We build painting robots. Each needs a compact AC servo motor with a helical pinion, a holding brake and a resolver to drive the first wheel of the wrist gearbox. It sits inside the hollow arm, in purge air of up to 50 °C that must be able to enter the motor. The wrist must not drop when power fails, and uneven motion shows in the paint. Our service staff must be able to change the resolver without disturbing the winding.

The gearbox offers four M6 threads on a 68 mm square, a 56 H7 bore 25 mm deep with a 2 mm mouth chamfer, and a 63 x 2.5 O-ring for the face. Beyond the bore, a 22 mm passage leads to the wheel, which lies 52 to 66 mm ahead of the mounting face. The wheel needs 12 pinion teeth: normal module 0.8, 20° pressure angle, 25° left-hand helix, profile shift +0.4. Gear oil must stay out of the motor.

The cabinet supplies a 230 V class three-phase drive, 24 V for the brake, a one-speed resolver converter and a winding-temperature input. Insulation follows IEC 60034-1. We buy 3,000 motors a year on a framework contract.

| Target | Value |
|---|---|
| Lasting torque | 1.5 N m at 3,000 rpm (470 W) |
| Peak torque | 4.5 N m |
| Cogging, peak to peak | at most 0.045 N m |
| Holding torque, power off | at least 2.5 N m |
| Brake release | from 21.6 V |
| Length behind mounting face, without leads | at most 160 mm |
| Square about the shaft, without leads | at most 95 mm |
| Mass | at most 3.2 kg |
| Bearing life at lasting torque and speed | at least 20,000 h |
| Works cost | at most €320 |

## Design

**What the wheel does to the motor**

1. *Load case.* The pinion's pitch circle is 10.6 mm, so 4.5 N m gives 4,500 / 5.3 = 850 N round. The helix adds 850 x tan 25° = 400 N along the shaft, and the pressure angle 340 N apart. The total is about 1,000 N, 59 mm ahead of the mounting face. The axial part reverses with the torque, so one bearing must locate the shaft both ways.

2. *Front bearing in the boss.* Behind the flange, the bearing would push everything back by about 15 mm, to 156.5 of the allowed 160 mm, and raise its peak load from 1.39 to 1.52 kN. I put it inside the 56 mm boss, centred 1 mm ahead of the mounting face, with the rear bearing 112 mm behind it. The rear one then carries 916 x 58 / 112 = 0.47 kN.

3. *Bearing sizes.* At lasting torque a 6004 sees 464 N radial and up to 172 N axial, 40 N of it preload, equivalent to 0.58 kN. With a 9.4 kN rating, (9.4 / 0.58)³ million turns is about 24,000 h. A 6003 would stay below 10,000 h. A 6001 at the rear floats under a 40 N wave washer.

**Teeth that end against a thick shaft**

4. *Separate pinion.* Teeth cut on the shaft need run-out for the hob. With a 50 mm hob that means some 14 mm of neck no thicker than the 9.2 mm root, stressed to about 270 MPa at peak torque. Instead, a 17.5 mm sleeve, one with the shaft, comes within 1 mm of the wheel. The pinion is pressed into it on a ground 9.03 mm shank, over which the hob runs out.

5. *Grip.* At its loosest the fit is 0.018 mm tight. That gives about 150 MPa over 433 mm², or 5 kN at friction 0.08; peak torque and thrust ask 1.1 kN. A knurled tip locks the joint as well. Bending at the shank's relief is 9.6 N m / 65 mm³, about 150 MPa, reversing every turn.

**Torque within four bolt heads**

6. *Width.* The M6 heads reach in to 43 mm from the axis. A full square body would foul them, so its corners are relieved to an 80 mm circle, which leaves about 3 mm. Inside fits a 70 mm stator.

7. *Stack.* With a 40 mm rotor and a 45 mm stack, lasting torque asks 13 kPa of gap shear and peak torque 40 kPa. A 30 mm stack would need 60 kPa at peak, so it loses. The running gap is 0.5 mm.

8. *Smoothness.* Twelve tooth coils face eight surface magnets. The magnets are crowned to R10, so that the gap widens toward their edges and cogging stays low. A glass-fibre band holds them.

9. *Winding.* Each coil has 56 turns of 0.53 mm wire; four in series make a phase. Polyester slot liners stand 2.5 mm out of the stack, for 2.8 mm of creepage. A PTC bead between two coils reports overheating.

10. *Case.* Aluminium keeps the mass down. The housing is a sawn extrusion, with the stator seat and both registers bored in one chucking. The stator is shrunk in 0.08 to 0.19 mm tight. The aluminium gives up about 0.07 mm of that when hot, so a spring pin also keys the stack.

**Holding the wrist without power**

11. *Brake inside.* A brake behind the rear bearing would need its own cover and more shaft. Placed between winding and rear shield, it shares the housing.

12. *Torque.* Six springs of 30 N press an armature onto a lined disc: 180 N x 2 faces x 0.4 x 21 mm = 3.0 N m. A 24 V coil pulls the armature back across 0.15 mm. Three ground spacers set that gap and carry the armature's torque. There is no adjuster.

**Oil in front, purge air behind**

13. *Seals.* A 20 x 32 x 7 fluororubber seal runs on a ground 19.9 mm track, narrower than the bearing's 20.01 mm seat so that the bearing passes over it. The face groove is 1.9 mm deep and squeezes the O-ring by 0.6 mm.

14. *Air.* Two 4.5 mm holes on opposite sides of the housing, one at the winding's front end and one beside the brake, open the motor to the purged arm.

15. *Resolver last.* The size 15 resolver sits outside the rear bearing. Its clamp ring comes off first, then the case. The plate under it has a 21.5 mm bore and lifts off over the 20 mm resolver rotor, which a puller can then reach.

16. *Leads.* The phase leads pass the brake in a 4 mm ring gap and leave through a strain-relief bush with the brake pair. The earth wire joins their sleeve from a lug on the housing. All six end in one power plug, where earth makes first. Three resolver pairs and the thermistor pair go to a nine-way D-sub.

**Making 3,000 a year within the cost aim**

- Front flange and rear shield: die-cast A380, turned only at seats and faces. Milled from solid, each flange would start as a 0.64 kg block, most of it to be cut away.
- Housing: extruded 6063, so its outline needs no milling.
- Laminations: 180 a motor, 540,000 a year, from progressive dies.
- Bearing keeper, armature and counterplate: laser-cut steel, with no press tools to pay for.
- Rear plate, clamp ring, brake body, hub and disc: turned.
- Shaft: turned 42CrMo4, seats ground. Pinion: hobbed 18CrNiMo7-6, case-hardened, relief shot-peened, then shank ground on the hobbing centres.
- Tooth insulators and brake bobbin: moulded PBT.
- Bought: bearings, seal, magnets, resolver, linings, plugs, screws.

**Assembly**

1. Stack, line, wind and varnish the stator; shrink it into the hot housing and pin it.
2. Press the pinion into the bare shaft; add core, magnets and band; balance by drilling the two end rings.
3. Fit the front bearing and keeper in the flange. Press this bearing onto the shaft by its inner ring, then fit circlip and seal.
4. Guide the housing over the rotor and screw on the flange, then fit the brake hub and its circlip.
5. Build the brake, then screw it to the rear shield. Hold it open with 24 V, slide it over the hub with the leads drawn through, and screw it down.
6. Press on the rear bearing by its inner ring, with the shaft standing on its sleeve. Add wave washer and rear plate.
7. Bond the resolver rotor, turn the resolver case to zero and clamp it. Fit earth lug and plugs.

**Check against the brief**

- Lasting torque: to be tested. It draws about 2.5 A, which is 11 A/mm² in the wire and some 40 W of copper loss cold. Temperature in 50 °C air decides.
- Peak torque: to be tested, at about 7.5 A. The pinion shank is the weak spot: in 16MnCr5, without peening, its estimated fatigue safety would be only 1.4. As a break there would drop the wrist in spite of the brake, the pinion is made of the stronger 18CrNiMo7-6 and its relief is shot-peened, at some extra cost; a fatigue test well above peak torque must prove their margin before release.
- Cogging: to be tested; estimated at 0.03 N m.
- Holding torque: 3.0 N m by calculation, about 2.9 at the worn gap; lining friction to be tested.
- Brake release at 21.6 V: to be tested. The estimated pull is 410 N hot, against 180 N of springs. Release is expected up to a 0.28 mm gap; after that the brake needs new linings.
- Length: met, 141.5 of 160 mm.
- Square: met. The flange is 86 mm, and the earth screw reaches 43.2 mm from the axis, where 47.5 mm is allowed.
- Mass: met. The design figure is 2.5 kg; a piece-by-piece estimate comes nearer 2.8 kg, still under the 3.2 kg limit.
- Bearing life: fatigue life is met by calculation, 24,000 h at the front against 20,000 h, and far more at the rear. Grease life in these sealed bearings isn't shown. It must be worked out from their running temperature before release, and a longer-lived grease specified if it falls short.
- Works cost: not costed. Castings, extrusion and laser-cut plates serve it, but parts, labour and tooling must be added up against the €320 before release.
- Interfaces: met. The M6 holes lie on the 68 mm square. The 56 h7 boss is 21 mm long for the 25 mm bore, the shaft ahead of it at most 19.9 mm across for the 22 mm passage, and the teeth, from 51 to 67.5 mm, cover the wheel.
- Cabinet: the 24 V brake and one-speed resolver match it; whether its converter gives the resolver's 7 V at 10 kHz, and its temperature input takes a PTC, is to be asked. At 3,000 rpm the winding generates 0.65 x 314 / √3 = 118 V between phases, below the drive's 230 V; the further drop under load is to be worked out.
- Resolver change: the winding stays untouched, but the six resolver contacts must first come out of the plug that they share with the thermistor. Pulling off the bonded rotor is to be tested.
- Gear oil kept out: to be tested.
- Insulation to IEC 60034-1: to be tested.
- Purge: air can enter and leave. With a single vent, its only way out would be narrow gaps such as those along the leads, so there are two, at the winding's front end and beside the brake, for air to sweep both. Solvent vapour left inside could ignite at power-up, so flushing time is to be tested before release; the test must also show whether 4.5 mm is wide enough.
- Flanks are tumbled, not ground, so noise and evenness of motion at the wheel are to be tested too.

design.py (build123d, millimetres) builds the pieces and their assembly, and ends with product, the parts list, where each made piece names the folder of its shop programs. Its other words: bodies: what moves as one, the first standing still; joins: how the copies of a body hold; joints: a tree, each at 0 in the pose drawn; after: joints that move first; stops: copies that meet at the end of a range; springs: their two ends; cables: drawn only; order: each copy with the way it comes from, and how far; show: about six seconds of the product at work; stands: false if it is held, hung or bolted down; mounted: what a wall, door or bench holds; part_of: the larger machine; in_place: wound, tied or threaded where it sits; yearly: how many are made in a year; spec: the ratings, loads, sizes and flows of such a product; drives: what moves each axis; tolerances: datums, sizes and fits that matter, by piece. Part 1 of 2:

FILE: design.py
"""Robot-axis AC servo motor with helical pinion, holding brake and resolver.

Every round piece is built about its own z. In the product that axis lies along x, with the mounting face at x = 0 and the pinion toward -x.
Names that end in _X are places along the shaft.
"""

import math

from build123d import *


# ---------------------------------------------------------------- screws and fits
PITCH = {3: 0.5, 4: 0.7}
CLEAR = {3: 3.4, 4: 4.5, 6: 6.6}
SUNK_HEAD_D, SINK_D = 6.7, 6.8  # head and countersink of ISO 10642 M3
LEAD_IN = 0.5
EDGE_BREAK = 0.3
PILOT_PLAY = 0.02
RELIEF_DEPTH, RELIEF_FLAT, RELIEF_LONG, RELIEF_R = 0.25, 1.2, 2.2, 0.5  # grinding relief after DIN 509 E

# ---------------------------------------------------------------- front flange
FLANGE_W, FLANGE_T, FLANGE_CORNER, FLANGE_CORNER_R = 86, 8, 8, 6
CAST_DRAFT = 1.5
AXIS_Z = FLANGE_W / 2
MOUNT_SQUARE, MOUNT_SINK_D = 68, 7.8
BOSS_D, BOSS_L, BOSS_BLEND = 56, 21, 1.5
RECESS_ID, RECESS_OD, RECESS_DEPTH, RECESS_TAPER = 40, 50, 8, 0.5
BOSS_RIBS, BOSS_RIB_W, BOSS_RIB_SUNK, BOSS_RIB_DRAFT, BOSS_RIB_R = 4, 3.5, 2.5, 5, 0.6
O_GROOVE_ID, O_GROOVE_OD, O_GROOVE_DEPTH = 64, 71, 1.9  # takes the gearbox's O-ring 63 x 2.5, stretched onto its inner wall
O_GROOVE_EDGE = 0.2
SEAL_D, SEAL_W, SEAL_SEAT = 32, 7, 7.5  # lip seal DIN 3760 20 x 32 x 7
SEAL_STOP_D, SEAL_STOP_X = 29, -11
FRONT_BEARING = (20, 42, 12)  # 6004: bore, outside, width
FRONT_BEARING_X, FRONT_SHOULDER_D = -7, 36
KEEPER_X = FRONT_BEARING_X + FRONT_BEARING[2]
CLAMP_PROUD = 0.2  # a clamped ring stands this far out of its seat, more than a bearing's width may fall short
FLANGE_POCKET_D = 60
SPIGOT_D, SPIGOT_L = 71, 3
CASE_SCREW = (34.5, 21)
CASE_SCREWS = [tuple(Vector(CASE_SCREW).rotate(Axis.Z, 90 * k))[:2] for k in range(4)]
CASE_BORE_D, CASE_BORE_DEPTH = 8, 4.4
KEEPER_OD, KEEPER_T, KEEPER_CIRCLE, KEEPER_ANGLES = 58.5, 3, 49, (90, 210, 330)
KEEPER_THREAD, KEEPER_DRILL = 9, 11

# ---------------------------------------------------------------- housing
BODY_W, BODY_L, BODY_LAND, BODY_WAIST_D, BODY_R = 78, 95, 51, 80, 3
BODY_LINE_D = 1  # a fine groove marks each screw lobe
BODY_BORE, REGISTER_L = 68, 3.5  # the bore itself centres the rear shield
FRONT_VENT_X, REAR_VENT_X, VENT_D = 16, 96, 4.5  # between the two, the arm's purge air sweeps winding and brake
CASE_THREAD, CASE_DRILL = 10, 13
EARTH_X, EARTH_Y, EARTH_TURN = 90, 18, -8
EARTH_THREAD, EARTH_DRILL = 6.5, 8.5
PIN_D, PIN_L, PIN_WALL, PIN_PLAY = 3, 5, 0.6, 0.1  # a spring pin from below keys the stator, whose shrink fit eases when hot

# ---------------------------------------------------------------- rear shield, rear plate and resolver
SHIELD_X, SHIELD_T, SHIELD_BLEND = FLANGE_T + BODY_L, 8, 7
SHIELD_POCKET_D, SHIELD_FLOOR = 64, 2
SHIELD_HUB_D, SHIELD_HUB_L = 36, 5
REAR_BEARING = (12, 28, 8)  # 6001
REAR_BEARING_X = 107
WAVE_OD, WAVE_ID, WAVE_T, WAVE_HIGH = 27.6, 23, 0.3, 1.4  # FREE height 3.4, 40 N as fitted
WAVE_X = REAR_BEARING_X + REAR_BEARING[2]
LEAD_TURN, LEAD_R = -15, 32  # the leads leave a little beyond the top
BUSH_HOLE, BUSH_FLATS, BUSH_CORNER_R, BUSH_WALL, BUSH_PLAY, BUSH_BARB = 10, 9, 2, 2, 0.1, 0.5  # the flats keep the lead from twisting
BUSH_HEAD_D, BUSH_HEAD_W, BUSH_HEAD_T, BUSH_TAIL, BUSH_SPLIT = 12, 10.5, 5, 5.5, 0.3
LEAD_POCKET_D = 13
PLATE_X, PLATE_D, PLATE_T = SHIELD_X + SHIELD_T, 70, 6.5
PLATE_BORE = 21.5  # the plate comes off over the resolver's rotor, which a puller then reaches
PLATE_NOTCH_W, PLATE_NOTCH_FROM, PLATE_NOTCH_R = 22, 25.3, 4.5
PLATE_CIRCLE, PLATE_ANGLES = 58, (30, 150, 270)
RESOLVER_X, RESOLVER_D, RESOLVER_L = 120.5, 37, 21  # size 15
RESOLVER_RIM_D, RESOLVER_RIM_T = 39, 2
RESOLVER_ROTOR_D, RESOLVER_GAP, RESOLVER_BORE, RESOLVER_ROTOR_X = 20, 0.3, 9.52, 122
RESOLVER_FLAT_X, RESOLVER_FLAT_DEPTH = 131, 1  # the leads lie back on this flat while the clamp ring goes over them
RESOLVER_WINDOW_X, RESOLVER_WINDOW_D, RESOLVER_WINDOW_DEPTH = 136, 5, 2.5
RING_X, RING_OD, RING_ID, RING_T, RING_HOLE = RESOLVER_X + RESOLVER_RIM_T, 49, 37.3, 4, 3.2
RING_CIRCLE, RING_ANGLES = 44, (80, 200, 320)
RING_THREAD, RING_DRILL = 7, 9

# ---------------------------------------------------------------- stator
STACK_X, SHEET, SHEETS = 20.5, 0.5, 90
STACK_L = SHEET * SHEETS
STACK_END = STACK_X + STACK_L
STATOR_D, STATOR_BORE, STATOR_SHRINK = 70, 41, 0.09
STATOR_LIMITS = [0, 0.09]  # the sheets' rim is never under size, so that the hot housing still grips it; it grows as the die wears
PIN_X, NOTCH_FLOOR = STACK_X + STACK_L / 2, 33.4
SLOTS, TOOTH_W, TIP_BACK, SLOT_FLOOR, SLOT_MOUTH, SLOT_R = 12, 5.4, 21.6, 30.5, 2.2, 0.6
SLOT_ANGLE = 360 / SLOTS
PEG_AT, PEG_HOLE, PEG_D, PEG_L = 31.6, 1.6, 1.5, 2.5
LINER_T, LINER_PLAY, LINER_MOUTH = 0.3, 0.02, 2.3  # creased polyester film
LINER_CUFF = 2.5  # liners and wedges stand out of both ends of the stack, for 2.8 of creepage to the iron
LINER_X, LINER_L = STACK_X - LINER_CUFF, STACK_L + 2 * LINER_CUFF
WEDGE_T, WEDGE_EDGE, WEDGE_FIN_T, WEDGE_FIN_TO = 0.5, 3.4, 0.6, 31.1  # its head shuts the slot's mouth, and its fin parts the two phases
SADDLE_R, SADDLE_WALL = 0.8, 1.2
SADDLE_T = LINER_CUFF + SADDLE_R
TURNS, WIRE_D, COIL_OHMS = 56, 0.53, 0.54  # with its enamel the wire fills 71% of a coil's section
COIL_FROM, COIL_TO, NEEDLE_LANE = 22.5, 30, 2  # the lane between two coils passes a winding needle 1.6 wide
COIL_WINDOW = TOOTH_W + 2 * (LINER_PLAY + LINER_T)
CHEEK_DRAFT, CHEEK_R, CHEEK_RIB_W = 1, 0.4, 3
INNER_CHEEK_T, INNER_CHEEK_W, INNER_CHEEK_H, OUTER_CHEEK_T, OUTER_CHEEK_W, OUTER_CHEEK_H = 1, 8.8, 5.8, 1.2, 14, 7
FOOT_W, FOOT_T, FOOT_TO, POST_W, POST_H = 4, 1.5, 33.6, 2.4, 8.2
TAIL_AT, TAIL_SIDE, TAIL_H = 27, 2.6, 10.6
BOARD_X, BOARD_OD, BOARD_ID, BOARD_T = STACK_END + POST_H, 66.5, 44, 1.6
TAIL_HOLE, PHASE_HOLE, PHASE_R, PHASE_ANGLES = 0.9, 1.3, 31, (81, 90, 99)
COIL_ANGLES = [SLOT_ANGLE * (k + 0.5) for k in range(SLOTS)]
PTC_D, PTC_L, PTC_X, PTC_ANGLE, PTC_HOLE = 3, 6.5, 68.8, 60, 3.1  # the bead, in its two sleeves, lies against two coils

# ---------------------------------------------------------------- rotor
POLES, CORE_D, MAGNET_T, MAGNET_ARC = 8, 34, 2.8, 38
CROWN_R = 10  # crowned magnets keep the cogging to 1% of the rated torque each way
CROWN_AT = CORE_D / 2 + MAGNET_T - CROWN_R
RIB_W, RIB_H, CORE_HOLE, CORE_HOLE_CIRCLE = 1.6, 0.8, 4.2, 27
BAND_T = 0.2  # leaves a running gap of 0.5
CORE_BORE, CORE_PRESS = 20, 0.05
CORE_LIMITS = [-0.03, 0.03]  # the sheets' bore is tight on the shaft at both limits
GROOVE_W, GROOVE_DEPTH, TAB_W, TAB_H = 4, 1.5, 3.9, 1.3  # a tab of each sheet keys it in the shaft's groove
BALANCE_D, BALANCE_T = 39.5, 3  # each rotor is balanced by holes in these hidden rings, which are not drawn
COLLAR_END = STACK_X - BALANCE_T
COLLAR_D, HUB_SEAT_D, RESOLVER_SHOULDER_D, BOND_PLAY = 24, 14, 11.5, 0.03
JOURNAL_PRESS = 0.01  # between the bearing fits k5 and m5, which take bearings of clearance C3
FRONT_JOURNAL_D, REAR_JOURNAL_D = FRONT_BEARING[0] + JOURNAL_PRESS, REAR_BEARING[0] + JOURNAL_PRESS
NECK_D, FLARE_X, FLARE_R = 15, -24.5, 4
NOSE_D, NOSE_X, TRACK_X = 18.8, -23.1, -21.4
TRACK_D, TRACK_END, JOURNAL_X = 19.9, -11.5, -10.5  # the seal's track lies within the 20 h11 of DIN 3760, and the bearing passes clear over it
SHAFT_END_X = 140
SLEEVE_X, SLEEVE_D, SLEEVE_L, SLEEVE_EDGE = -51, 17.5, 21, 1
# The sleeve is one with the shaft, and the teeth are pressed into it on a long shank, so that the hob can run out
# At its loosest the ground seat grips with 5 kN, where the peak torque asks 1.1 kN; the knurled tip cuts its own splines behind it.
SHANK_D, SHANK_L, SHANK_PRESS = 9, 18, 0.03
SHANK_RELIEF_DEPTH, SHANK_RELIEF_R = 0.15, 0.6  # shot-peened after hardening, before the shank is ground
KNURL_D, KNURL_L, KNURL_PRESS = 8, 7.5, 0.06  # straight knurl DIN 82 RAA 0.5, drawn at its mean diameter
SOCKET_L, SOCKET_MOUTH_D, SOCKET_DRILL_D, SOCKET_DRILL_L, KNURL_DRILL_L = 18.5, 9.8, 8.8, 19.5, 27
NECK_X = SLEEVE_X + SLEEVE_L
TEETH, MODULE, PRESSURE, HELIX, SHIFT, BACKLASH, FACE_W = 12, 0.8, 20, -25, 0.4, 0.08, 16.5
PITCH_D = TEETH * MODULE / math.cos(math.radians(HELIX))
TIP_D, ROOT_D = PITCH_D + 2 * MODULE * (1 + SHIFT), PITCH_D - 2 * MODULE * (1.25 - SHIFT)
CENTRE_D = 2.5  # 60 degree centres in the shaft's tail and both ends of the pinion
CENTRE_SLOPE = 1 / math.tan(math.radians(30))
CENTRE_DEPTH = CENTRE_SLOPE * CENTRE_D / 2
FRONT_CLIP = dict(groove=19, slot=1.3, t=1.2, lug=4, back=2.6, hole=2, wide=4, gap=3.6)  # DIN 471 20 x 1.2
HUB_CLIP = dict(groove=13.4, slot=1.1, t=1, lug=3.5, back=2.1, hole=1.7, wide=3.4, gap=3.3)  # DIN 471 14 x 1
KEY_W, KEY_L, KEY_IN_SHAFT, KEY_IN_HUB = 5, 10, 3, 2.3  # DIN 6885 A 5 x 5 x 10

# ---------------------------------------------------------------- brake
# It holds 6 springs x 30 N x 2 faces x 0.4 x 21 mm = 3 N m, twice the rated torque.
# At 110 C and 21.6 V the coil pulls 410 N across the new gap, and still overcomes the springs when the gap has worn to 0.28.
BRAKE_D, BRAKE_L, BRAKE_BORE, BRAKE_PILOT_L = 60, 16, 20, 1.2
POLE_X = SHIELD_X + SHIELD_FLOOR - BRAKE_L
POCKET_ID, POCKET_OD, POCKET_DEPTH = 33, 46, 12.5
BRAKE_SLOT_W, BRAKE_SLOT_DEPTH = 4, 8
BRAKE_CIRCLE, SPACER_ANGLES, BRAKE_MOUNT_ANGLES = 53, (30, 150, 270), (45, 165, 285)
SPACER_THREAD, SPACER_DRILL, BRAKE_MOUNT_THREAD, BRAKE_MOUNT_DRILL = 8, 10.5, 7.5, 10
SPRINGS, SPRING_D, SPRING_WIRE, SPRING_COILS, SPRING_FREE = 6, 4.4, 0.8, 8, 12.85
SPRING_HOLE, SPRING_DEPTH = 4.7, 10
AIR_GAP, ARMATURE_T, ARMATURE_BORE = 0.15, 3.5, 22
SPRING_FITTED = SPRING_DEPTH + AIR_GAP
DISC_D, DISC_T, DISC_PLAY, DISC_CORNER_R = 46, 3.5, 0.1, 2.2  # its thickness is taken over both linings
DISC_BOSS_D, DISC_BOSS_L = 32, 3.5  # the boss reaches through the counterplate, for a long grip on the hub
LINING_ID, LINING_T, LINING_SUNK, LINING_PLAY = 38, 1, 0.4, 0.2
COUNTER_T, COUNTER_BORE = 2, 35
SPACER_D, SPACER_BORE, SPACER_PLAY, SPACER_L = 5.5, 3.2, 0.4, AIR_GAP + ARMATURE_T + DISC_T  # ground to suit, they set the gap
ARMATURE_X, DISC_X = POLE_X - AIR_GAP - ARMATURE_T, POLE_X - SPACER_L
COUNTER_X = DISC_X - COUNTER_T
HUB_X, HUB_D, HUB_L, HUB_SQUARE, HUB_SQUARE_L, HUB_PLAY = 71, 25.5, 13, 21, 7, 0.02
BOBBIN_L, BOBBIN_WALL, BOBBIN_PLAY, BOBBIN_TAPER = 12.2, 0.9, 0.2, 0.12
BOBBIN_R, TONGUE_W, TONGUE_TO = 0.4, 3.6, 26  # the tongue clocks the bobbin and shields the wires in the slot
BOBBIN_X = POLE_X + POCKET_DEPTH - BOBBIN_L
WINDING_ID, WINDING_OD = POCKET_ID + BOBBIN_PLAY + 2 * (BOBBIN_WALL + BOBBIN_TAPER), 45.6

# ---------------------------------------------------------------- plugs and lug
PLUG_L, PLUG_W, PLUG_H, PLUG_HOOD_L, PLUG_FLARE, PLUG_WALL, PLUG_SLOT = 27, 10, 12, 8, 0.7, 1, 5
PLUG_PINS, PLUG_PIN_D, PLUG_PIN_L = [(y, z) for z in (3, -3) for y in (3, 0, -3)], 1.3, 18.5  # the phases above; below, the brake's pair with the earth between
PLUG_CAVITY_D, PLUG_PIN_SUNK, PLUG_WELL = 2.2, 6.5, 3  # each contact lies deep in a cavity of its own
EARTH_WAY, EARTH_AHEAD = 4, 1.5  # the earth makes first
PLUG_PIN_DEPTHS = [PLUG_PIN_SUNK + EARTH_AHEAD * (way == EARTH_WAY) for way in range(len(PLUG_PINS))]
DSUB_FLANGE, DSUB_HOLES, DSUB_HOLE_D, DSUB_T = (30.8, 12.5), 25, 3.1, 0.8  # IEC 60807-3 shell size E
DSUB_MOUTH, DSUB_MOUTH_L, DSUB_BACK, DSUB_BACK_L, DSUB_WALL = (16.9, 8.3), 6, (19.3, 10.7), 3.5, 0.4
DSUB_PINS, DSUB_PIN_D = [(2.74 * (k - (n - 1) / 2), y) for n, y in ((5, 1.42), (4, -1.42)) for k in range(n)], 1
DSUB_INSERT_L, SIGNAL_WAYS = 5.5, 8
PIN_BACK = 0.5  # the signal contacts' crimp ends stand out of their insert
POWER_SLEEVE_D, POWER_CUFF_D, SIGNAL_SLEEVE_D = 5, 5.6, 2.8
TIE_W, TIE_T, TIE_HEAD_H, TIE_HEAD_W = 1.8, 0.8, 2.4, 3.2
LUG_W, LUG_T, LUG_HOLE, LUG_L, LUG_BARREL_D, LUG_BARREL_L, LUG_BORE = 5.5, 0.8, 3.2, 8.5, 3.2, 4.5, 1.8
LOCK_WASHER = (3.1, 5.6, 1)  # DIN 7980 M3: bore, outside, height


# ================================================================ shared features
def polar(radius, angle):
    return radius * math.cos(math.radians(angle)), radius * math.sin(math.radians(angle))


def on_circle(diameter, angles, z=0):
    return [(*polar(diameter / 2, a), z) for a in angles]


def section(corners):
    """Half section of a round piece. A corner is (r, z), or (r, z, "C", chamfer), or (r, z, "R", radius)."""
    with BuildSketch(Plane.XZ) as sketch:
        Polygon(*[c[:2] for c in corners], align=None)
        for r, z, kind, size in (c for c in corners if len(c) == 4):
            (chamfer if kind == "C" else fillet)(sketch.vertices().sort_by_distance((r, z, 0))[0], size)
    return sketch.sketch


def ring_section(bore, outside, length, edge=0.0):
    corners = [(bore / 2, 0), (outside / 2, 0), (outside / 2, length), (bore / 2, length)]
    return [(*c, "C", edge) if edge else c for c in corners]


def relief(diameter, shoulder, side, depth=RELIEF_DEPTH, radius=RELIEF_R):
    """Corners of a grinding relief, in the order of rising z; side is the way from the shoulder to the seat."""
    root = diameter / 2 - depth
    return [(root, shoulder, "R", radius), (root, shoulder + side * RELIEF_FLAT), (diameter / 2, shoulder + side * RELIEF_LONG)][::side]


def clip_groove(diameter, clip, start):
    return [(diameter / 2, start), (clip["groove"] / 2, start), (clip["groove"] / 2, start + clip["slot"]), (diameter / 2, start + clip["slot"])]


def tapped_holes(places, size, thread, drill):
    """Blind tapped holes, down the -z of each place."""
    with Locations(*places):
        Cylinder(size / 2, thread, align=(Align.CENTER, Align.CENTER, Align.MAX), mode=Mode.SUBTRACT)
        Cylinder((size - PITCH[size]) / 2, drill, align=(Align.CENTER, Align.CENTER, Align.MAX), mode=Mode.SUBTRACT)


def end_edges(body):
    """The edges of both end faces of a plain extrusion."""
    levels = body.edges().group_by(Axis.Z)
    return levels[0] + levels[-1]


def from_front(points):
    return [Location(p, (180, 0, 0)) for p in points]


# ================================================================ case
def flange_outline():
    with BuildSketch() as sketch:
        Rectangle(FLANGE_W, FLANGE_W)
        chamfer(sketch.vertices(), FLANGE_CORNER)
        fillet(sketch.vertices(), FLANGE_CORNER_R)
    return sketch.sketch


def body_outline(blend=BODY_R):
    """The square with relieved corners that housing and rear shield share; blend rounds the roots of its lobes."""
    with BuildSketch() as sketch:
        Circle(BODY_WAIST_D / 2)
        Rectangle(BODY_W, BODY_LAND)
        Rectangle(BODY_LAND, BODY_W)
        Rectangle(BODY_W, BODY_W, mode=Mode.INTERSECT)
        for distance, radius in ((math.hypot(BODY_W, BODY_LAND) / 2, BODY_R), (BODY_WAIST_D / 2, blend)):
            fillet(sketch.vertices().filter_by(lambda v: abs(math.hypot(v.X, v.Y) - distance) < 0.01), radius)
    return sketch.sketch


BOSS_RECESS = [(RECESS_ID / 2, -BOSS_L, "C", EDGE_BREAK), (RECESS_ID / 2 + RECESS_TAPER, RECESS_DEPTH - BOSS_L, "R", 1.2),
               (RECESS_OD / 2 - RECESS_TAPER, RECESS_DEPTH - BOSS_L, "R", 1.2), (RECESS_OD / 2, -BOSS_L, "C", EDGE_BREAK)]
BOSS_OUTSIDE = [(BOSS_D / 2, -BOSS_L, "C", LEAD_IN), (BOSS_D / 2, 0, "R", BOSS_BLEND)]
SEAL_SEAT_BORE = [(SEAL_D / 2, -BOSS_L, "C", LEAD_IN), (SEAL_D / 2, SEAL_SEAT - BOSS_L), (SEAL_STOP_D / 2, SEAL_SEAT - BOSS_L), (SEAL_STOP_D / 2, SEAL_STOP_X)]
FLANGE_SPIGOT = [((SPIGOT_D - PILOT_PLAY) / 2, FLANGE_T + SPIGOT_L, "C", LEAD_IN), ((SPIGOT_D - PILOT_PLAY) / 2, FLANGE_T)]
FLANGE_BORE = [(FLANGE_POCKET_D / 2, FLANGE_T + SPIGOT_L, "C", LEAD_IN), (FLANGE_POCKET_D / 2, KEEPER_X - CLAMP_PROUD, "R", 0.8),
               (FRONT_BEARING[1] / 2, KEEPER_X - CLAMP_PROUD, "C", LEAD_IN), (FRONT_BEARING[1] / 2, FRONT_BEARING_X),
               (FRONT_SHOULDER_D / 2, FRONT_BEARING_X), (FRONT_SHOULDER_D / 2, SEAL_STOP_X, "R", 0.8)]
MOUNT_HOLES = [(x * MOUNT_SQUARE / 2, y * MOUNT_SQUARE / 2) for x, y in ((1, 1), (-1, 1), (-1, -1), (1, -1))]
KEEPER_HOLES = on_circle(KEEPER_CIRCLE, KEEPER_ANGLES, KEEPER_X - CLAMP_PROUD)


def boss_ribs():
    """The ribs across the boss's recess, seen at its floor."""
    with BuildSketch(Plane.XY.offset(RECESS_DEPTH - BOSS_L)) as sketch:
        with PolarLocations((RECESS_ID + RECESS_OD) / 4, BOSS_RIBS, 180 / BOSS_RIBS):
            Rectangle((RECESS_OD - RECESS_ID) / 2 + 2, BOSS_RIB_W)
    return sketch.sketch


def rib_roots(body):
    """The edges where the ribs' flanks meet the recess."""
    flanks = body.faces().filter_by(lambda face: abs(face.normal_at().Z + math.sin(math.radians(BOSS_RIB_DRAFT))) < 1e-4)
    return [edge for flank in flanks for edge in flank.edges().sort_by(Axis.Z)[1:]]


def make_front_flange():
    with BuildPart() as flange:
        extrude(Plane.XY.offset(FLANGE_T) * flange_outline(), amount=-FLANGE_T, taper=CAST_DRAFT)
        chamfer(end_edges(flange), EDGE_BREAK)
        Cylinder(BOSS_D / 2, 4 * FLANGE_T, mode=Mode.SUBTRACT)
        with BuildSketch(Plane.XY.offset(KEEPER_X - 1)):
            Circle(FLANGE_POCKET_D / 2 + 1)
        extrude(amount=FLANGE_T, mode=Mode.SUBTRACT)
        hub = [*SEAL_SEAT_BORE[::-1], *BOSS_RECESS, *BOSS_OUTSIDE, (FLANGE_SPIGOT[1][0], 0), FLANGE_SPIGOT[0], *FLANGE_BORE]
        revolve(section(hub), Axis.Z)
        extrude(boss_ribs(), amount=BOSS_RIB_SUNK - RECESS_DEPTH, taper=BOSS_RIB_DRAFT)
        fillet(rib_roots(flange), BOSS_RIB_R)
        with BuildSketch():
            Circle(O_GROOVE_OD / 2)
            Circle(O_GROOVE_ID / 2, mode=Mode.SUBTRACT)
        extrude(amount=O_GROOVE_DEPTH, mode=Mode.SUBTRACT)
        chamfer(flange.edges(Select.LAST).group_by(Axis.Z)[0], O_GROOVE_EDGE)
        with Locations(*from_front([(*p, 0) for p in MOUNT_HOLES])):
            CounterSinkHole(CLEAR[6] / 2, MOUNT_SINK_D / 2, counter_sink_angle=90)
        chamfer(flange.edges(Select.LAST).group_by(Axis.Z)[-1], EDGE_BREAK)
        with Locations(*from_front([(*p, 0) for p in CASE_SCREWS])):
            CounterBoreHole(CLEAR[4] / 2, CASE_BORE_D / 2, CASE_BORE_DEPTH)
        chamfer(flange.edges(Select.LAST).group_by(Axis.Z)[0], EDGE_BREAK)
        tapped_holes(KEEPER_HOLES, 3, KEEPER_THREAD, KEEPER_DRILL)
    return flange.part


def make_bearing_keeper():
    with BuildPart() as keeper:
        with BuildSketch():
            Circle(KEEPER_OD / 2)
            Circle(FRONT_SHOULDER_D / 2, mode=Mode.SUBTRACT)
            with Locations(*[p[:2] for p in KEEPER_HOLES]):
                Circle(CLEAR[3] / 2, mode=Mode.SUBTRACT)
        extrude(amount=KEEPER_T)
    return keeper.part


def housing_profile(bore=BODY_BORE):
    with BuildSketch() as sketch:
        add(body_outline())
        with Locations(*[Vector(CASE_SCREW[0], BODY_LAND / 2).rotate(Axis.Z, 90 * k) for k in range(4)]):
            Circle(BODY_LINE_D / 2, mode=Mode.SUBTRACT)
        Circle(bore / 2, mode=Mode.SUBTRACT)
    return sketch.sketch


STATOR_STOP = STACK_END - FLANGE_T
EARTH_HOLE = (EARTH_Y, BODY_W / 2, EARTH_X - FLANGE_T)
PIN_HOLE = (0, -BODY_W / 2, PIN_X - FLANGE_T)
VENT_HOLES = [Location((side * BODY_W / 2, 0, x - FLANGE_T), (0, side * 90, 0)) for side, x in ((-1, FRONT_VENT_X), (1, REAR_VENT_X))]
VENT_DEPTH = (BODY_W - BODY_BORE) / 2 + 1


def make_housing():
    with BuildPart() as housing:
        extrude(housing_profile(), amount=BODY_L)
        mouth = [(SPIGOT_D / 2 + EDGE_BREAK, 0), (SPIGOT_D / 2, EDGE_BREAK), (SPIGOT_D / 2, REGISTER_L)]
        seat = [(STATOR_D / 2, REGISTER_L + LEAD_IN), (STATOR_D / 2, STATOR_STOP), (0, STATOR_STOP), (0, 0)]
        revolve(section(mouth + seat), Axis.Z, mode=Mode.SUBTRACT)
        chamfer(housing.faces().sort_by(Axis.Z)[-1].inner_wires()[0].edges(), EDGE_BREAK)
        tapped_holes(from_front([(*p, 0) for p in CASE_SCREWS]) + [Location((*p, BODY_L)) for p in CASE_SCREWS], 4, CASE_THREAD, CASE_DRILL)
        tapped_holes([Location(EARTH_HOLE, (-90, 0, 0))], 3, EARTH_THREAD, EARTH_DRILL)
        with Locations(Location(PIN_HOLE, (90, 0, 0))):
            Hole(PIN_D / 2, PIN_L)
        with Locations(*VENT_HOLES):
            Hole(VENT_D / 2, VENT_DEPTH)
    return housing.part


SHIELD_SPIGOT = [((BODY_BORE - PILOT_PLAY) / 2, -SPIGOT_L, "C", LEAD_IN), ((BODY_BORE - PILOT_PLAY) / 2, 0)]
SHIELD_BORE = [(SHIELD_POCKET_D / 2, -SPIGOT_L, "C", LEAD_IN), (SHIELD_POCKET_D / 2, SHIELD_FLOOR, "R", 0.8), (REAR_BEARING[1] / 2, SHIELD_FLOOR, "C", EDGE_BREAK),
               (REAR_BEARING[1] / 2, SHIELD_T + SHIELD_HUB_L, "C", LEAD_IN)]
SHIELD_HUB = [((SHIELD_HUB_D - PILOT_PLAY) / 2, SHIELD_T + SHIELD_HUB_L, "C", LEAD_IN), ((SHIELD_HUB_D - PILOT_PLAY) / 2, SHIELD_T)]
LEAD_HOLE = polar(LEAD_R, 90 + LEAD_TURN)
BRAKE_SCREWS = on_circle(BRAKE_CIRCLE, [a + LEAD_TURN for a in BRAKE_MOUNT_ANGLES], SHIELD_T)
PLATE_SCREWS = on_circle(PLATE_CIRCLE, [a + LEAD_TURN for a in PLATE_ANGLES], SHIELD_T)


def make_rear_shield():
    with BuildPart() as shield:
        extrude(body_outline(SHIELD_BLEND), amount=SHIELD_T, taper=CAST_DRAFT)
        chamfer(end_edges(shield), EDGE_BREAK)
        Cylinder(SHIELD_POCKET_D / 2 + 1, 4 * SHIELD_T, mode=Mode.SUBTRACT)
        revolve(section([SHIELD_SPIGOT[0], *SHIELD_BORE, *SHIELD_HUB, (SHIELD_SPIGOT[1][0], SHIELD_T)]), Axis.Z)
        with BuildSketch(Plane.XY.offset(SHIELD_T - BUSH_WALL)):
            with Locations(LEAD_HOLE):
                Circle(LEAD_POCKET_D / 2)
        extrude(amount=-SHIELD_T - SPIGOT_L, mode=Mode.SUBTRACT)
        with BuildSketch(Plane.XY.offset(SHIELD_T)) as hole:
            with Locations(Location(LEAD_HOLE, LEAD_TURN)):
                Circle(BUSH_HOLE / 2)
                Rectangle(2 * BUSH_HOLE, BUSH_FLATS, mode=Mode.INTERSECT)
            fillet(hole.vertices(), BUSH_CORNER_R)
        extrude(amount=-BUSH_WALL, mode=Mode.SUBTRACT)
        with Locations(*CASE_SCREWS):
            Hole(CLEAR[4] / 2)
        with Locations(*BRAKE_SCREWS):
            CounterSinkHole(CLEAR[3] / 2, SINK_D / 2, counter_sink_angle=90)
        with Locations(*PLATE_SCREWS):
            Hole(3 / 2)
    return shield.part


PLATE_H = RING_X - CLAMP_PROUD - PLATE_X
PLATE_FRONT_BORE = [(SHIELD_HUB_D / 2, 0, "C", LEAD_IN), (SHIELD_HUB_D / 2, WAVE_X + WAVE_HIGH - PLATE_X), (PLATE_BORE / 2, WAVE_X + WAVE_HIGH - PLATE_X)]
PLATE_REAR_BORE = [((RESOLVER_RIM_D + PILOT_PLAY) / 2, PLATE_H, "C", EDGE_BREAK), ((RESOLVER_RIM_D + PILOT_PLAY) / 2, RESOLVER_X - PLATE_X), (PLATE_BORE / 2, RESOLVER_X - PLATE_X)]
PLATE_OUTSIDE = [(RING_OD / 2, PLATE_H, "C", EDGE_BREAK), (RING_OD / 2, PLATE_T, "R", 0.8), (PLATE_D / 2, PLATE_T, "C", LEAD_IN), (PLATE_D / 2, 0, "C", EDGE_BREAK)]


def make_rear_plate():
    with BuildPart() as plate:
        revolve(section([*PLATE_FRONT_BORE, *PLATE_REAR_BORE[::-1], *PLATE_OUTSIDE]), Axis.Z)
        with BuildSketch():
            with Locations((0, PLATE_NOTCH_FROM)):
                RectangleRounded(PLATE_NOTCH_W, PLATE_NOTCH_W, PLATE_NOTCH_R, align=(Align.CENTER, Align.MIN))
        extrude(amount=PLATE_H, mode=Mode.SUBTRACT)
        with Locations(*on_circle(PLATE_CIRCLE, PLATE_ANGLES)):
            Hole(CLEAR[3] / 2)
        tapped_holes(on_circle(RING_CIRCLE, RING_ANGLES, PLATE_H), 3, RING_THREAD, RING_DRILL)
    return plate.part


def make_clamp_ring():
    with BuildPart() as ring:
        revolve(section(ring_section(RING_ID, RING_OD, RING_T, 0.2)), Axis.Z)
        with Locations(*on_circle(RING_CIRCLE, RING_ANGLES)):
            Hole(RING_HOLE / 2)
    return ring.part


# ================================================================ stator
def make_stator_lamination():
    with BuildPart() as lamination:
        with BuildSketch() as sketch:
            Circle((STATOR_D + STATOR_SHRINK) / 2)
            RegularPolygon(SLOT_FLOOR, SLOTS, major_radius=False, rotation=SLOT_ANGLE / 2, mode=Mode.SUBTRACT)
            RegularPolygon(TIP_BACK, SLOTS, major_radius=False, rotation=SLOT_ANGLE / 2)
            with PolarLocations((TIP_BACK + SLOT_FLOOR) / 2, SLOTS):
                Rectangle(SLOT_FLOOR - TIP_BACK + 1, TOOTH_W)
            fillet(sketch.vertices().filter_by(lambda v: min(abs(math.hypot(v.X, v.Y) - math.hypot(u, TOOTH_W / 2)) for u in (TIP_BACK, SLOT_FLOOR)) < 0.01), SLOT_R)
            Circle(STATOR_BORE / 2, mode=Mode.SUBTRACT)
            with PolarLocations(TIP_BACK, SLOTS, SLOT_ANGLE / 2):
                Rectangle(2 * SLOT_MOUTH, SLOT_MOUTH, mode=Mode.SUBTRACT)
            with PolarLocations(PEG_AT, SLOTS):
                Circle(PEG_HOLE / 2, mode=Mode.SUBTRACT)
            with Locations((0, -NOTCH_FLOOR)):
                RectangleRounded(PIN_D + PIN_PLAY, PIN_D, EDGE_BREAK, align=(Align.CENTER, Align.MAX), mode=Mode.SUBTRACT)
        extrude(amount=SHEET)
    return lamination.part


HALF_SLOT = math.radians(SLOT_ANGLE / 2)


def in_slot(points):
    """Points given about a tooth on +x, turned so that the slot beside it lies about +x."""
    return [tuple(Vector(p).rotate(Axis.Z, -SLOT_ANGLE / 2))[:2] for p in points]


def slot_corners(inset):
    """Lip end, tip corner, floor corner and floor middle of one side of a slot that lies about +x."""
    lip = (TIP_BACK + inset, (TIP_BACK + LINER_PLAY) * math.tan(HALF_SLOT) - LINER_MOUTH / 2)
    return in_slot([lip, (TIP_BACK + inset, TOOTH_W / 2 + inset), (SLOT_FLOOR - inset, TOOTH_W / 2 + inset), (SLOT_FLOOR - inset, (SLOT_FLOOR - inset) * math.tan(HALF_SLOT))])


def make_slot_liner():
    with BuildPart() as liner:
        with BuildSketch():
            with BuildLine():
                ends = []
                for inset, radius in ((LINER_PLAY, SLOT_R), (LINER_PLAY + LINER_T, SLOT_R - LINER_T)):
                    side = slot_corners(inset)
                    FilletPolyline(*side, *[(x, -y) for x, y in side[-2::-1]], radius=radius)
                    ends.append(side[0])
                Line(*ends)
                Line(*[(x, -y) for x, y in ends])
            make_face()
        extrude(amount=LINER_L, dir=(0, 0, 1))
    return liner.part


def make_slot_wedge():
    """A tee that is pushed in after winding: its head lies on both lips of the liner, and its fin stands in the needle's lane."""
    lip, back = TIP_BACK + LINER_PLAY + LINER_T, TIP_BACK + LINER_PLAY + LINER_T + WEDGE_T
    head = in_slot([(lip, lip * math.tan(HALF_SLOT)), (lip, WEDGE_EDGE), (back, WEDGE_EDGE), (back, back * math.tan(HALF_SLOT))])
    with BuildPart() as wedge:
        with BuildSketch():
            Polygon(*head, *[(x, -y) for x, y in head[2:0:-1]], align=None)
            with Locations((WEDGE_FIN_TO, 0)):
                Rectangle(WEDGE_FIN_TO - head[0][0] - WEDGE_T / 2, WEDGE_FIN_T, align=(Align.MAX, Align.CENTER))
        extrude(amount=LINER_L, dir=(0, 0, 1))
    return wedge.part


def make_tooth_insulator():
    """A hollow saddle on the end of a tooth, whose sides and cheeks back the liners' cuffs; with a peg, and a post for the board."""
    inner_x, middle_x, outer_x = TIP_BACK - INNER_CHEEK_T / 2, (TIP_BACK + SLOT_FLOOR) / 2, SLOT_FLOOR + OUTER_CHEEK_T / 2
    uprights = [(TIP_BACK - INNER_CHEEK_T, TIP_BACK, INNER_CHEEK_W, INNER_CHEEK_H), (inner_x, COIL_FROM, CHEEK_RIB_W, INNER_CHEEK_H),
                (SLOT_FLOOR, SLOT_FLOOR + OUTER_CHEEK_T, OUTER_CHEEK_W, OUTER_CHEEK_H), (COIL_TO, outer_x, CHEEK_RIB_W, OUTER_CHEEK_H - CHEEK_R),
                (SLOT_FLOOR, SLOT_FLOOR + OUTER_CHEEK_T, POST_W, POST_H), (outer_x, FOOT_TO, FOOT_W, FOOT_T)]
    with BuildPart() as saddle:
        with BuildSketch():
            with Locations((inner_x, 0)):
                Rectangle(outer_x - inner_x, TOOTH_W, align=(Align.MIN, Align.CENTER))
        extrude(amount=SADDLE_T)
        fillet(saddle.edges().filter_by(Axis.X).group_by(Axis.Z)[-1], SADDLE_R)
        for start, end, width, height in uprights:
            with BuildSketch():
                with Locations((start, 0)):
                    Rectangle(end - start, width, align=(Align.MIN, Align.CENTER))
            extrude(amount=height, taper=CHEEK_DRAFT)
        post_roots = saddle.edges().filter_by_position(Axis.Z, OUTER_CHEEK_H - 0.1, OUTER_CHEEK_H + 0.1).filter_by(Axis.X).sort_by(lambda e: abs(e.center().Y))[:2]
        foot_root = saddle.edges().filter_by_position(Axis.Z, FOOT_T - 0.1, FOOT_T + 0.1).filter_by(Axis.Y).sort_by(Axis.X)[:1]
        fillet(post_roots + foot_root, CHEEK_R)
        with BuildSketch():
            with Locations((middle_x, 0)):
                RectangleRounded(SLOT_FLOOR - TIP_BACK - SADDLE_WALL, TOOTH_W - 2 * SADDLE_WALL, 2 * CHEEK_R)
        extrude(amount=SADDLE_T - SADDLE_WALL, taper=3 * CHEEK_DRAFT, mode=Mode.SUBTRACT)
        fillet(saddle.edges(Select.LAST).group_by(Axis.Z)[-1], CHEEK_R)
        with BuildSketch():
            with Locations((PEG_AT, 0)):
                Circle(PEG_D / 2)
        extrude(amount=-PEG_L, taper=CHEEK_DRAFT)
    return saddle.part


def make_stator_coil():
    """The turns round one tooth as one solid, built up to the needle's lane; both wire ends stand up through the board."""
    window_l = STACK_L + 2 * SADDLE_T
    with BuildPart() as coil:
        for x in (COIL_FROM, COIL_TO):
            build = x * math.tan(HALF_SLOT) - NEEDLE_LANE / 2 / math.cos(HALF_SLOT) - COIL_WINDOW / 2
            with BuildSketch(Plane.YZ.offset(x)):
                with Locations((0, STACK_L / 2)):
                    RectangleRounded(COIL_WINDOW + 2 * build, window_l + 2 * build, SADDLE_R + build)
        loft(ruled=True)
        with BuildSketch(Plane.YZ):
            with Locations((0, STACK_L / 2)):
                RectangleRounded(COIL_WINDOW, window_l, SADDLE_R)
        extrude(amount=STATOR_D, mode=Mode.SUBTRACT)
        with BuildSketch(Plane.XY.offset(STACK_L + TAIL_H)):
            with Locations((TAIL_AT, TAIL_SIDE), (TAIL_AT, -TAIL_SIDE)):
                Circle(WIRE_D / 2)
        extrude(amount=SADDLE_T + WIRE_D - TAIL_H)
    return coil.part


COIL_TAILS = [[tuple(Vector(TAIL_AT, side * TAIL_SIDE).rotate(Axis.Z, a))[:2] for side in (-1, 1)] for a in COIL_ANGLES]
PHASE_PADS = [polar(PHASE_R, a) for a in PHASE_ANGLES]
PTC_PLACE = polar(TAIL_AT, PTC_ANGLE)


def make_connection_board():
    with BuildPart() as board:
        with BuildSketch():
            Circle(BOARD_OD / 2)
            Circle(BOARD_ID / 2, mode=Mode.SUBTRACT)
            for places, hole in ((sum(COIL_TAILS, []), TAIL_HOLE), (PHASE_PADS, PHASE_HOLE), ([PTC_PLACE], PTC_HOLE)):
                with Locations(*places):
                    Circle(hole / 2, mode=Mode.SUBTRACT)
        extrude(amount=BOARD_T)
    return board.part


def make_thermistor():
    with BuildPart() as bead:
        revolve(section([(0, 0), (PTC_D / 2, 0, "R", PTC_D / 2 - 0.1), (PTC_D / 2, PTC_L), (0, PTC_L)]), Axis.Z)
    return bead.part


# ================================================================ rotor
HUB_END = HUB_X + HUB_L
REAR_JOURNAL_END = WAVE_X + 1
KEY_X = HUB_X + HUB_L / 2
FRONT_GROOVE_X = FRONT_BEARING_X - FRONT_CLIP["slot"]
DRILL_SLOPE = math.tan(math.radians(20))
SOCKET = [(r, SLEEVE_X + depth) for r, depth in (
    (0, KNURL_DRILL_L + KNURL_D / 2 * DRILL_SLOPE), (KNURL_D / 2, KNURL_DRILL_L), (KNURL_D / 2, SOCKET_DRILL_L + (SOCKET_DRILL_D - KNURL_D) / 2 * DRILL_SLOPE),
    (SOCKET_DRILL_D / 2, SOCKET_DRILL_L), (SOCKET_DRILL_D / 2, SOCKET_L), (SHANK_D / 2, SOCKET_L), (SHANK_D / 2, CENTRE_SLOPE * (SOCKET_MOUTH_D - SHANK_D) / 2), (SOCKET_MOUTH_D / 2, 0))]
SEAL_TRACK = [(TRACK_D / 2, TRACK_X), (TRACK_D / 2, TRACK_END), (FRONT_JOURNAL_D / 2, JOURNAL_X)]
SHAFT_FRONT = [(SLEEVE_D / 2, SLEEVE_X, "C", SLEEVE_EDGE), (SLEEVE_D / 2, NECK_X - (SLEEVE_D - NECK_D) / 2), (NECK_D / 2, NECK_X, "R", 1.5),
               (NECK_D / 2, FLARE_X, "R", FLARE_R), (NOSE_D / 2, NOSE_X), *SEAL_TRACK,
               *clip_groove(FRONT_JOURNAL_D, FRONT_CLIP, FRONT_GROOVE_X), *relief(FRONT_JOURNAL_D, KEEPER_X, -1), (COLLAR_D / 2, KEEPER_X, "C", LEAD_IN)]
SHAFT_REAR = [(COLLAR_D / 2, COLLAR_END, "C", EDGE_BREAK), *relief(CORE_BORE + CORE_PRESS, COLLAR_END, 1), ((CORE_BORE + CORE_PRESS) / 2, HUB_X, "C", 2 * LEAD_IN),
              *relief(HUB_SEAT_D - HUB_PLAY, HUB_X, 1), *clip_groove(HUB_SEAT_D - HUB_PLAY, HUB_CLIP, HUB_END), ((HUB_SEAT_D - HUB_PLAY) / 2, REAR_BEARING_X, "C", 0.2),
              *relief(REAR_JOURNAL_D, REAR_BEARING_X, 1), (REAR_JOURNAL_D / 2, REAR_JOURNAL_END), (RESOLVER_SHOULDER_D / 2, REAR_JOURNAL_END + 1),
              (RESOLVER_SHOULDER_D / 2, RESOLVER_ROTOR_X, "C", 0.2), *relief(RESOLVER_BORE - BOND_PLAY, RESOLVER_ROTOR_X, 1), ((RESOLVER_BORE - BOND_PLAY) / 2, SHAFT_END_X, "C", LEAD_IN)]


def make_shaft():
    with BuildPart() as shaft:
        revolve(section([*SOCKET, *SHAFT_FRONT, *SHAFT_REAR, (CENTRE_D / 2, SHAFT_END_X), (0, SHAFT_END_X - CENTRE_DEPTH)]), Axis.Z)
        with BuildSketch(Plane.XZ.offset(GROOVE_DEPTH - CORE_BORE / 2)):
            with Locations((0, (STACK_X + HUB_X) / 2)):
                SlotCenterToCenter(HUB_X - STACK_X, GROOVE_W, rotation=90)
        extrude(amount=-GROOVE_W, mode=Mode.SUBTRACT)
        with BuildSketch(Plane.XZ.offset(KEY_IN_SHAFT - HUB_SEAT_D / 2)):
            with Locations((0, KEY_X)):
                SlotOverall(KEY_L, KEY_W, rotation=90)
        extrude(amount=-KEY_W, mode=Mode.SUBTRACT)
    return shaft.part


def make_rotor_lamination():
    with BuildPart() as lamination:
        with BuildSketch():
            Circle(CORE_D / 2)
            with PolarLocations(CORE_D / 2, POLES, 180 / POLES):
                RectangleRounded(2 * RIB_H, RIB_W, EDGE_BREAK)
            Circle(CORE_BORE / 2, mode=Mode.SUBTRACT)
            with Locations((0, CORE_BORE / 2 - TAB_H)):
                RectangleRounded(TAB_W, 2 * TAB_H, EDGE_BREAK, align=(Align.CENTER, Align.MIN))
            with PolarLocations(CORE_HOLE_CIRCLE / 2, POLES):
                Circle(CORE_HOLE / 2, mode=Mode.SUBTRACT)
        extrude(amount=SHEET)
    return lamination.part


def make_balance_ring():
    with BuildPart() as ring:
        revolve(section(ring_section(CORE_BORE, BALANCE_D, BALANCE_T, EDGE_BREAK)), Axis.Z)
    return ring.part


def make_magnet():
    """A loaf about +x: its back lies on the core, and its crown falls away toward both edges."""
    with BuildPart() as magnet:
        with BuildSketch():
            Polygon((0, 0), polar(CORE_D, -MAGNET_ARC / 2), polar(CORE_D, MAGNET_ARC / 2), align=None)
            with Locations(Location((CROWN_AT, 0), 180)):
                Circle(CROWN_R, mode=Mode.INTERSECT)
            with Locations(Rot(0, 0, 180)):
                Circle(CORE_D / 2, mode=Mode.SUBTRACT)
        extrude(amount=STACK_L)
    return magnet.part


def make_magnet_band():
    """Tape wound taut from crown to crown."""
    with BuildPart() as band:
        for radius, mode in ((CROWN_R + BAND_T, Mode.ADD), (CROWN_R, Mode.SUBTRACT)):
            with BuildSketch() as sketch:
                RegularPolygon(CROWN_AT + radius / math.cos(math.pi / POLES), POLES)
                fillet(sketch.vertices(), radius)
            extrude(amount=STACK_L, mode=mode)
    return band.part


TEETH_END, SHANK_END, PINION_L = FACE_W + SHANK_RELIEF_R, FACE_W + SHANK_L, FACE_W + SHANK_L + KNURL_L
PINION_TEETH = [(TIP_D / 2, 0, "C", 0.7), (TIP_D / 2, FACE_W, "C", 0.2)]
PINION_SHANK = [*relief(SHANK_D + SHANK_PRESS, FACE_W, 1, SHANK_RELIEF_DEPTH, SHANK_RELIEF_R), ((SHANK_D + SHANK_PRESS) / 2, SHANK_END - LEAD_IN),
                ((KNURL_D + KNURL_PRESS) / 2, SHANK_END + LEAD_IN), ((KNURL_D + KNURL_PRESS) / 2, PINION_L, "C", LEAD_IN)]


def tooth_outline():
    """The involute teeth as seen along the axis, with a tooth on +x."""
    pressure = math.atan(math.tan(math.radians(PRESSURE)) / math.cos(math.radians(HELIX)))
    base = PITCH_D / 2 * math.cos(pressure)
    at_pitch = (math.pi / 2 + 2 * SHIFT * math.tan(math.radians(PRESSURE))) / TEETH - BACKLASH / 2 / PITCH_D

    def half_angle(r):
        roll = math.acos(min(base / r, 1))
        return math.degrees(at_pitch + math.tan(pressure) - pressure - math.tan(roll) + roll)

    radii = [base + (TIP_D / 2 + 0.1 - base) * k / 5 for k in range(6)]
    with BuildSketch() as sketch:
        with BuildLine():
            for k in range(TEETH):
                middle = 360 * k / TEETH
                rising, falling = ([polar(r, middle + side * half_angle(r)) for r in radii] for side in (-1, 1))
                Spline(*rising)
                Line(rising[-1], falling[-1])
                Spline(*falling)
                ThreePointArc(falling[0], polar(ROOT_D / 2, middle + 180 / TEETH), polar(base, middle + 360 / TEETH - half_angle(base)))
        make_face()
    return sketch.face()


def make_pinion():
    twist = math.degrees(TEETH_END * math.tan(math.radians(HELIX)) / (PITCH_D / 2))
    with BuildPart() as pinion:
        add(Solid.extrude_linear_with_rotation(tooth_outline(), (0, 0, 0), (0, 0, TEETH_END), twist))
        with Locations((0, 0, FACE_W)):
            Cylinder((ROOT_D + SHANK_D) / 4, PINION_L, align=(Align.CENTER, Align.CENTER, Align.MIN))
        revolve(section([(0, CENTRE_DEPTH), (CENTRE_D / 2, 0), *PINION_TEETH, *PINION_SHANK, (CENTRE_D / 2, PINION_L), (0, PINION_L - CENTRE_DEPTH)]), Axis.Z, mode=Mode.INTERSECT)
    return pinion.part

# ================================================================ brake
BRAKE_BACK = [((REAR_BEARING[1] - PILOT_PLAY) / 2, BRAKE_L + BRAKE_PILOT_L, "C", EDGE_BREAK), ((REAR_BEARING[1] - PILOT_PLAY) / 2, BRAKE_L), (BRAKE_D / 2, BRAKE_L, "C", 2 * LEAD_IN)]
SPRING_ANGLES = [360 * k / SPRINGS for k in range(SPRINGS)]


def make_brake_body():
    with BuildPart() as body:
        revolve(section([(BRAKE_BORE / 2, 0, "C", EDGE_BREAK), (BRAKE_BORE / 2, BRAKE_L + BRAKE_PILOT_L, "C", EDGE_BREAK), *BRAKE_BACK, (BRAKE_D / 2, 0, "C", EDGE_BREAK)]), Axis.Z)
        revolve(section(ring_section(POCKET_ID, POCKET_OD, POCKET_DEPTH)), Axis.Z, mode=Mode.SUBTRACT)
        with BuildSketch():
            with Locations((0, BRAKE_CIRCLE / 2)):
                Rectangle(BRAKE_SLOT_W, BRAKE_D / 2 - POCKET_ID / 2)
        extrude(amount=BRAKE_SLOT_DEPTH, mode=Mode.SUBTRACT)
        with Locations(*from_front(on_circle(BRAKE_CIRCLE, SPRING_ANGLES))):
            Hole(SPRING_HOLE / 2, SPRING_DEPTH)
        tapped_holes(from_front(on_circle(BRAKE_CIRCLE, SPACER_ANGLES)), 3, SPACER_THREAD, SPACER_DRILL)
        tapped_holes(on_circle(BRAKE_CIRCLE, BRAKE_MOUNT_ANGLES, BRAKE_L), 3, BRAKE_MOUNT_THREAD, BRAKE_MOUNT_DRILL)
    return body.part


BOBBIN_BORE, BOBBIN_D = POCKET_ID + BOBBIN_PLAY, POCKET_OD - BOBBIN_PLAY
BOBBIN_GROOVE = [(BOBBIN_D / 2, BOBBIN_WALL), (WINDING_ID / 2, BOBBIN_WALL + BOBBIN_TAPER, "R", BOBBIN_R),
                 (WINDING_ID / 2, BOBBIN_L - BOBBIN_WALL - BOBBIN_TAPER, "R", BOBBIN_R), (BOBBIN_D / 2, BOBBIN_L - BOBBIN_WALL)]
BOBBIN_INSIDE = [(BOBBIN_BORE / 2 + BOBBIN_TAPER, BOBBIN_L), (BOBBIN_BORE / 2, 0)]


def make_brake_bobbin():
    with BuildPart() as bobbin:
        revolve(section([(BOBBIN_D / 2, 0), *BOBBIN_GROOVE, (BOBBIN_D / 2, BOBBIN_L), *BOBBIN_INSIDE]), Axis.Z)
        with BuildSketch():
            with Locations((0, TONGUE_TO)):
                Rectangle(TONGUE_W, TONGUE_TO - WINDING_ID / 2, align=(Align.CENTER, Align.MAX))
        extrude(amount=BOBBIN_WALL)
    return bobbin.part


def make_brake_coil():
    with BuildPart() as coil:
        revolve(section(ring_section(WINDING_ID, WINDING_OD, BOBBIN_L - 2 * (BOBBIN_WALL + BOBBIN_TAPER), BOBBIN_R)), Axis.Z)
    return coil.part


def make_brake_armature():
    with BuildPart() as armature:
        with BuildSketch():
            Circle(BRAKE_D / 2)
            Circle(ARMATURE_BORE / 2, mode=Mode.SUBTRACT)
            with PolarLocations(BRAKE_CIRCLE / 2 + SPACER_D / 2, len(SPACER_ANGLES), SPACER_ANGLES[0]):
                SlotCenterToCenter(SPACER_D, SPACER_D + SPACER_PLAY, mode=Mode.SUBTRACT)
        extrude(amount=ARMATURE_T)
    return armature.part


def make_counterplate():
    with BuildPart() as plate:
        with BuildSketch():
            Circle(BRAKE_D / 2)
            Circle(COUNTER_BORE / 2, mode=Mode.SUBTRACT)
            with Locations(*on_circle(BRAKE_CIRCLE, SPACER_ANGLES)):
                Circle(CLEAR[3] / 2, mode=Mode.SUBTRACT)
        extrude(amount=COUNTER_T)
    return plate.part


LINING_SEAT, WEB_END = (LINING_ID - LINING_PLAY) / 2, DISC_T - LINING_T
DISC_FRONT = [(DISC_BOSS_D / 2, -DISC_BOSS_L, "C", EDGE_BREAK), (DISC_BOSS_D / 2, LINING_T - LINING_SUNK, "R", 0.8), (LINING_SEAT, LINING_T - LINING_SUNK), (LINING_SEAT, LINING_T), (DISC_D / 2, LINING_T)]
DISC_BACK = [(LINING_SEAT, WEB_END + LINING_SUNK), (LINING_SEAT, WEB_END), (DISC_D / 2, WEB_END)]


def make_friction_disc():
    """A boss with a square hole, and a web that takes a lining on each side."""
    with BuildPart() as disc:
        revolve(section([(0, -DISC_BOSS_L), *DISC_FRONT, *DISC_BACK[::-1], (0, WEB_END + LINING_SUNK)]), Axis.Z)
        with BuildSketch():
            RectangleRounded(HUB_SQUARE + DISC_PLAY, HUB_SQUARE + DISC_PLAY, DISC_CORNER_R, rotation=45)
        extrude(amount=DISC_T + DISC_BOSS_L, both=True, mode=Mode.SUBTRACT)
        chamfer(disc.faces().sort_by(Axis.Z)[0].inner_wires()[0].edges(), LEAD_IN)
    return disc.part


def make_friction_lining():
    with BuildPart() as lining:
        revolve(section(ring_section(LINING_ID, DISC_D, LINING_T, 0.2)), Axis.Z)
    return lining.part


def make_brake_hub():
    with BuildPart() as hub:
        revolve(section(ring_section(HUB_SEAT_D, HUB_D, HUB_L, EDGE_BREAK)), Axis.Z)
        with BuildSketch(Plane.XY.offset(HUB_L)):
            Circle(HUB_D)
            Rectangle(HUB_SQUARE, HUB_SQUARE, rotation=45, mode=Mode.SUBTRACT)
        extrude(amount=-HUB_SQUARE_L, mode=Mode.SUBTRACT)
        with Locations((0, 0, HUB_L)), PolarLocations(HUB_SQUARE / 2, 4, 45):
            Box(LEAD_IN * math.sqrt(2), HUB_D, LEAD_IN * math.sqrt(2), rotation=(0, 45, 0), mode=Mode.SUBTRACT)
        with BuildSketch():
            Rectangle(KEY_W, HUB_SEAT_D / 2 + KEY_IN_HUB, align=(Align.CENTER, Align.MIN))
        extrude(amount=HUB_L, mode=Mode.SUBTRACT)
    return hub.part


def make_brake_spacer():
    with BuildPart() as spacer:
        revolve(section(ring_section(SPACER_BORE, SPACER_D, SPACER_L)), Axis.Z)
    return spacer.part


def make_brake_spring():
    with BuildPart() as spring:
        revolve(section(ring_section(SPRING_D - 2 * SPRING_WIRE, SPRING_D, SPRING_FITTED)), Axis.Z)
    return spring.part


# ================================================================ bought parts
def make_bearing_ring(size, outer):
    """One ring of a sealed ball bearing; the outer one carries the seals."""
    bore, outside, width = size
    land, edge = bore / 2 + 0.16 * (outside - bore), 0.5
    rim = outside - land - (outside - bore) / 2
    with BuildPart() as ring:
        if outer:
            seals = [(rim, width), (rim, width - edge), (land + 0.1, width - edge), (land + 0.1, edge), (rim, edge), (rim, 0)]
            revolve(section([(outside / 2, 0, "C", edge), (outside / 2, width, "C", edge), *seals]), Axis.Z)
        else:
            revolve(section([(bore / 2, 0, "C", EDGE_BREAK), (land, 0), (land, width), (bore / 2, width, "C", EDGE_BREAK)]), Axis.Z)
    return ring.part


def make_shaft_seal():
    """The closed face lies on z = 0; the sprung lip looks toward +z."""
    r, h = TRACK_D / 2, (SEAL_D - TRACK_D) / 2
    case = [(0.93, 0), (1, 0.1), (1, 0.9), (0.93, 1), (0.76, 1), (0.72, 0.95), (0.72, 0.28)]
    lip = [(0.3, 0.28), (0.25, 0.42), (0.3, 0.56), (0.3, 0.76), (0.36, 0.8), (0.36, 0.88), (0.3, 0.95), (0.23, 0.95), (0, 0.72), (0.2, 0.28), (0.22, 0)]
    with BuildPart() as seal:
        revolve(section([(r + a * h, b * SEAL_W) for a, b in case] + [(r + a * SEAL_W, b * SEAL_W) for a, b in lip]), Axis.Z)
        with Locations((0, 0, 0.66 * SEAL_W)):
            Torus(r + 0.34 * SEAL_W, 0.07 * SEAL_W)
    return seal.part


def make_circlip(groove, slot, t, lug, back, hole, wide, gap):
    inner, across = groove / 2, (gap + wide) / 2
    with BuildPart() as clip:
        with BuildSketch():
            with Locations((0, 0.2 * back)):
                Circle(inner + 0.8 * back)
            with Locations((-across, -0.6 * inner), (across, -0.6 * inner)):
                Rectangle(wide, inner + lug, align=(Align.CENTER, Align.MAX))
            Circle(inner + lug, mode=Mode.INTERSECT)
            Circle(inner, mode=Mode.SUBTRACT)
            Rectangle(gap, inner + 2 * lug, align=(Align.CENTER, Align.MAX), mode=Mode.SUBTRACT)
            down = math.sqrt((inner + lug - hole) ** 2 - across**2)
            with Locations((-across, -down), (across, -down)):
                Circle(hole / 2, mode=Mode.SUBTRACT)
        extrude(amount=t)
    return clip.part


def make_split_ring(bore, outside, length, slit, edge=0.0):
    """A slotted spring pin, or a spring lock washer pressed flat."""
    with BuildPart() as ring:
        revolve(section([(bore / 2, 0), *ring_section(bore, outside, length, edge)[1:3], (bore / 2, length)]), Axis.Z)
        Box(slit, outside, length, align=(Align.CENTER, Align.MIN, Align.MIN), mode=Mode.SUBTRACT)
    return ring.part


def make_wave_washer():
    wave = (WAVE_HIGH - WAVE_T) / 2
    rims = [Edge.make_spline([(*polar(d / 2, a), wave + wave * math.cos(math.radians(3 * a))) for a in range(0, 360, 10)], periodic=True) for d in (WAVE_ID, WAVE_OD)]
    with BuildPart() as washer:
        extrude(Face.make_surface_from_curves(*rims), amount=WAVE_T, dir=(0, 0, 1))
    return washer.part
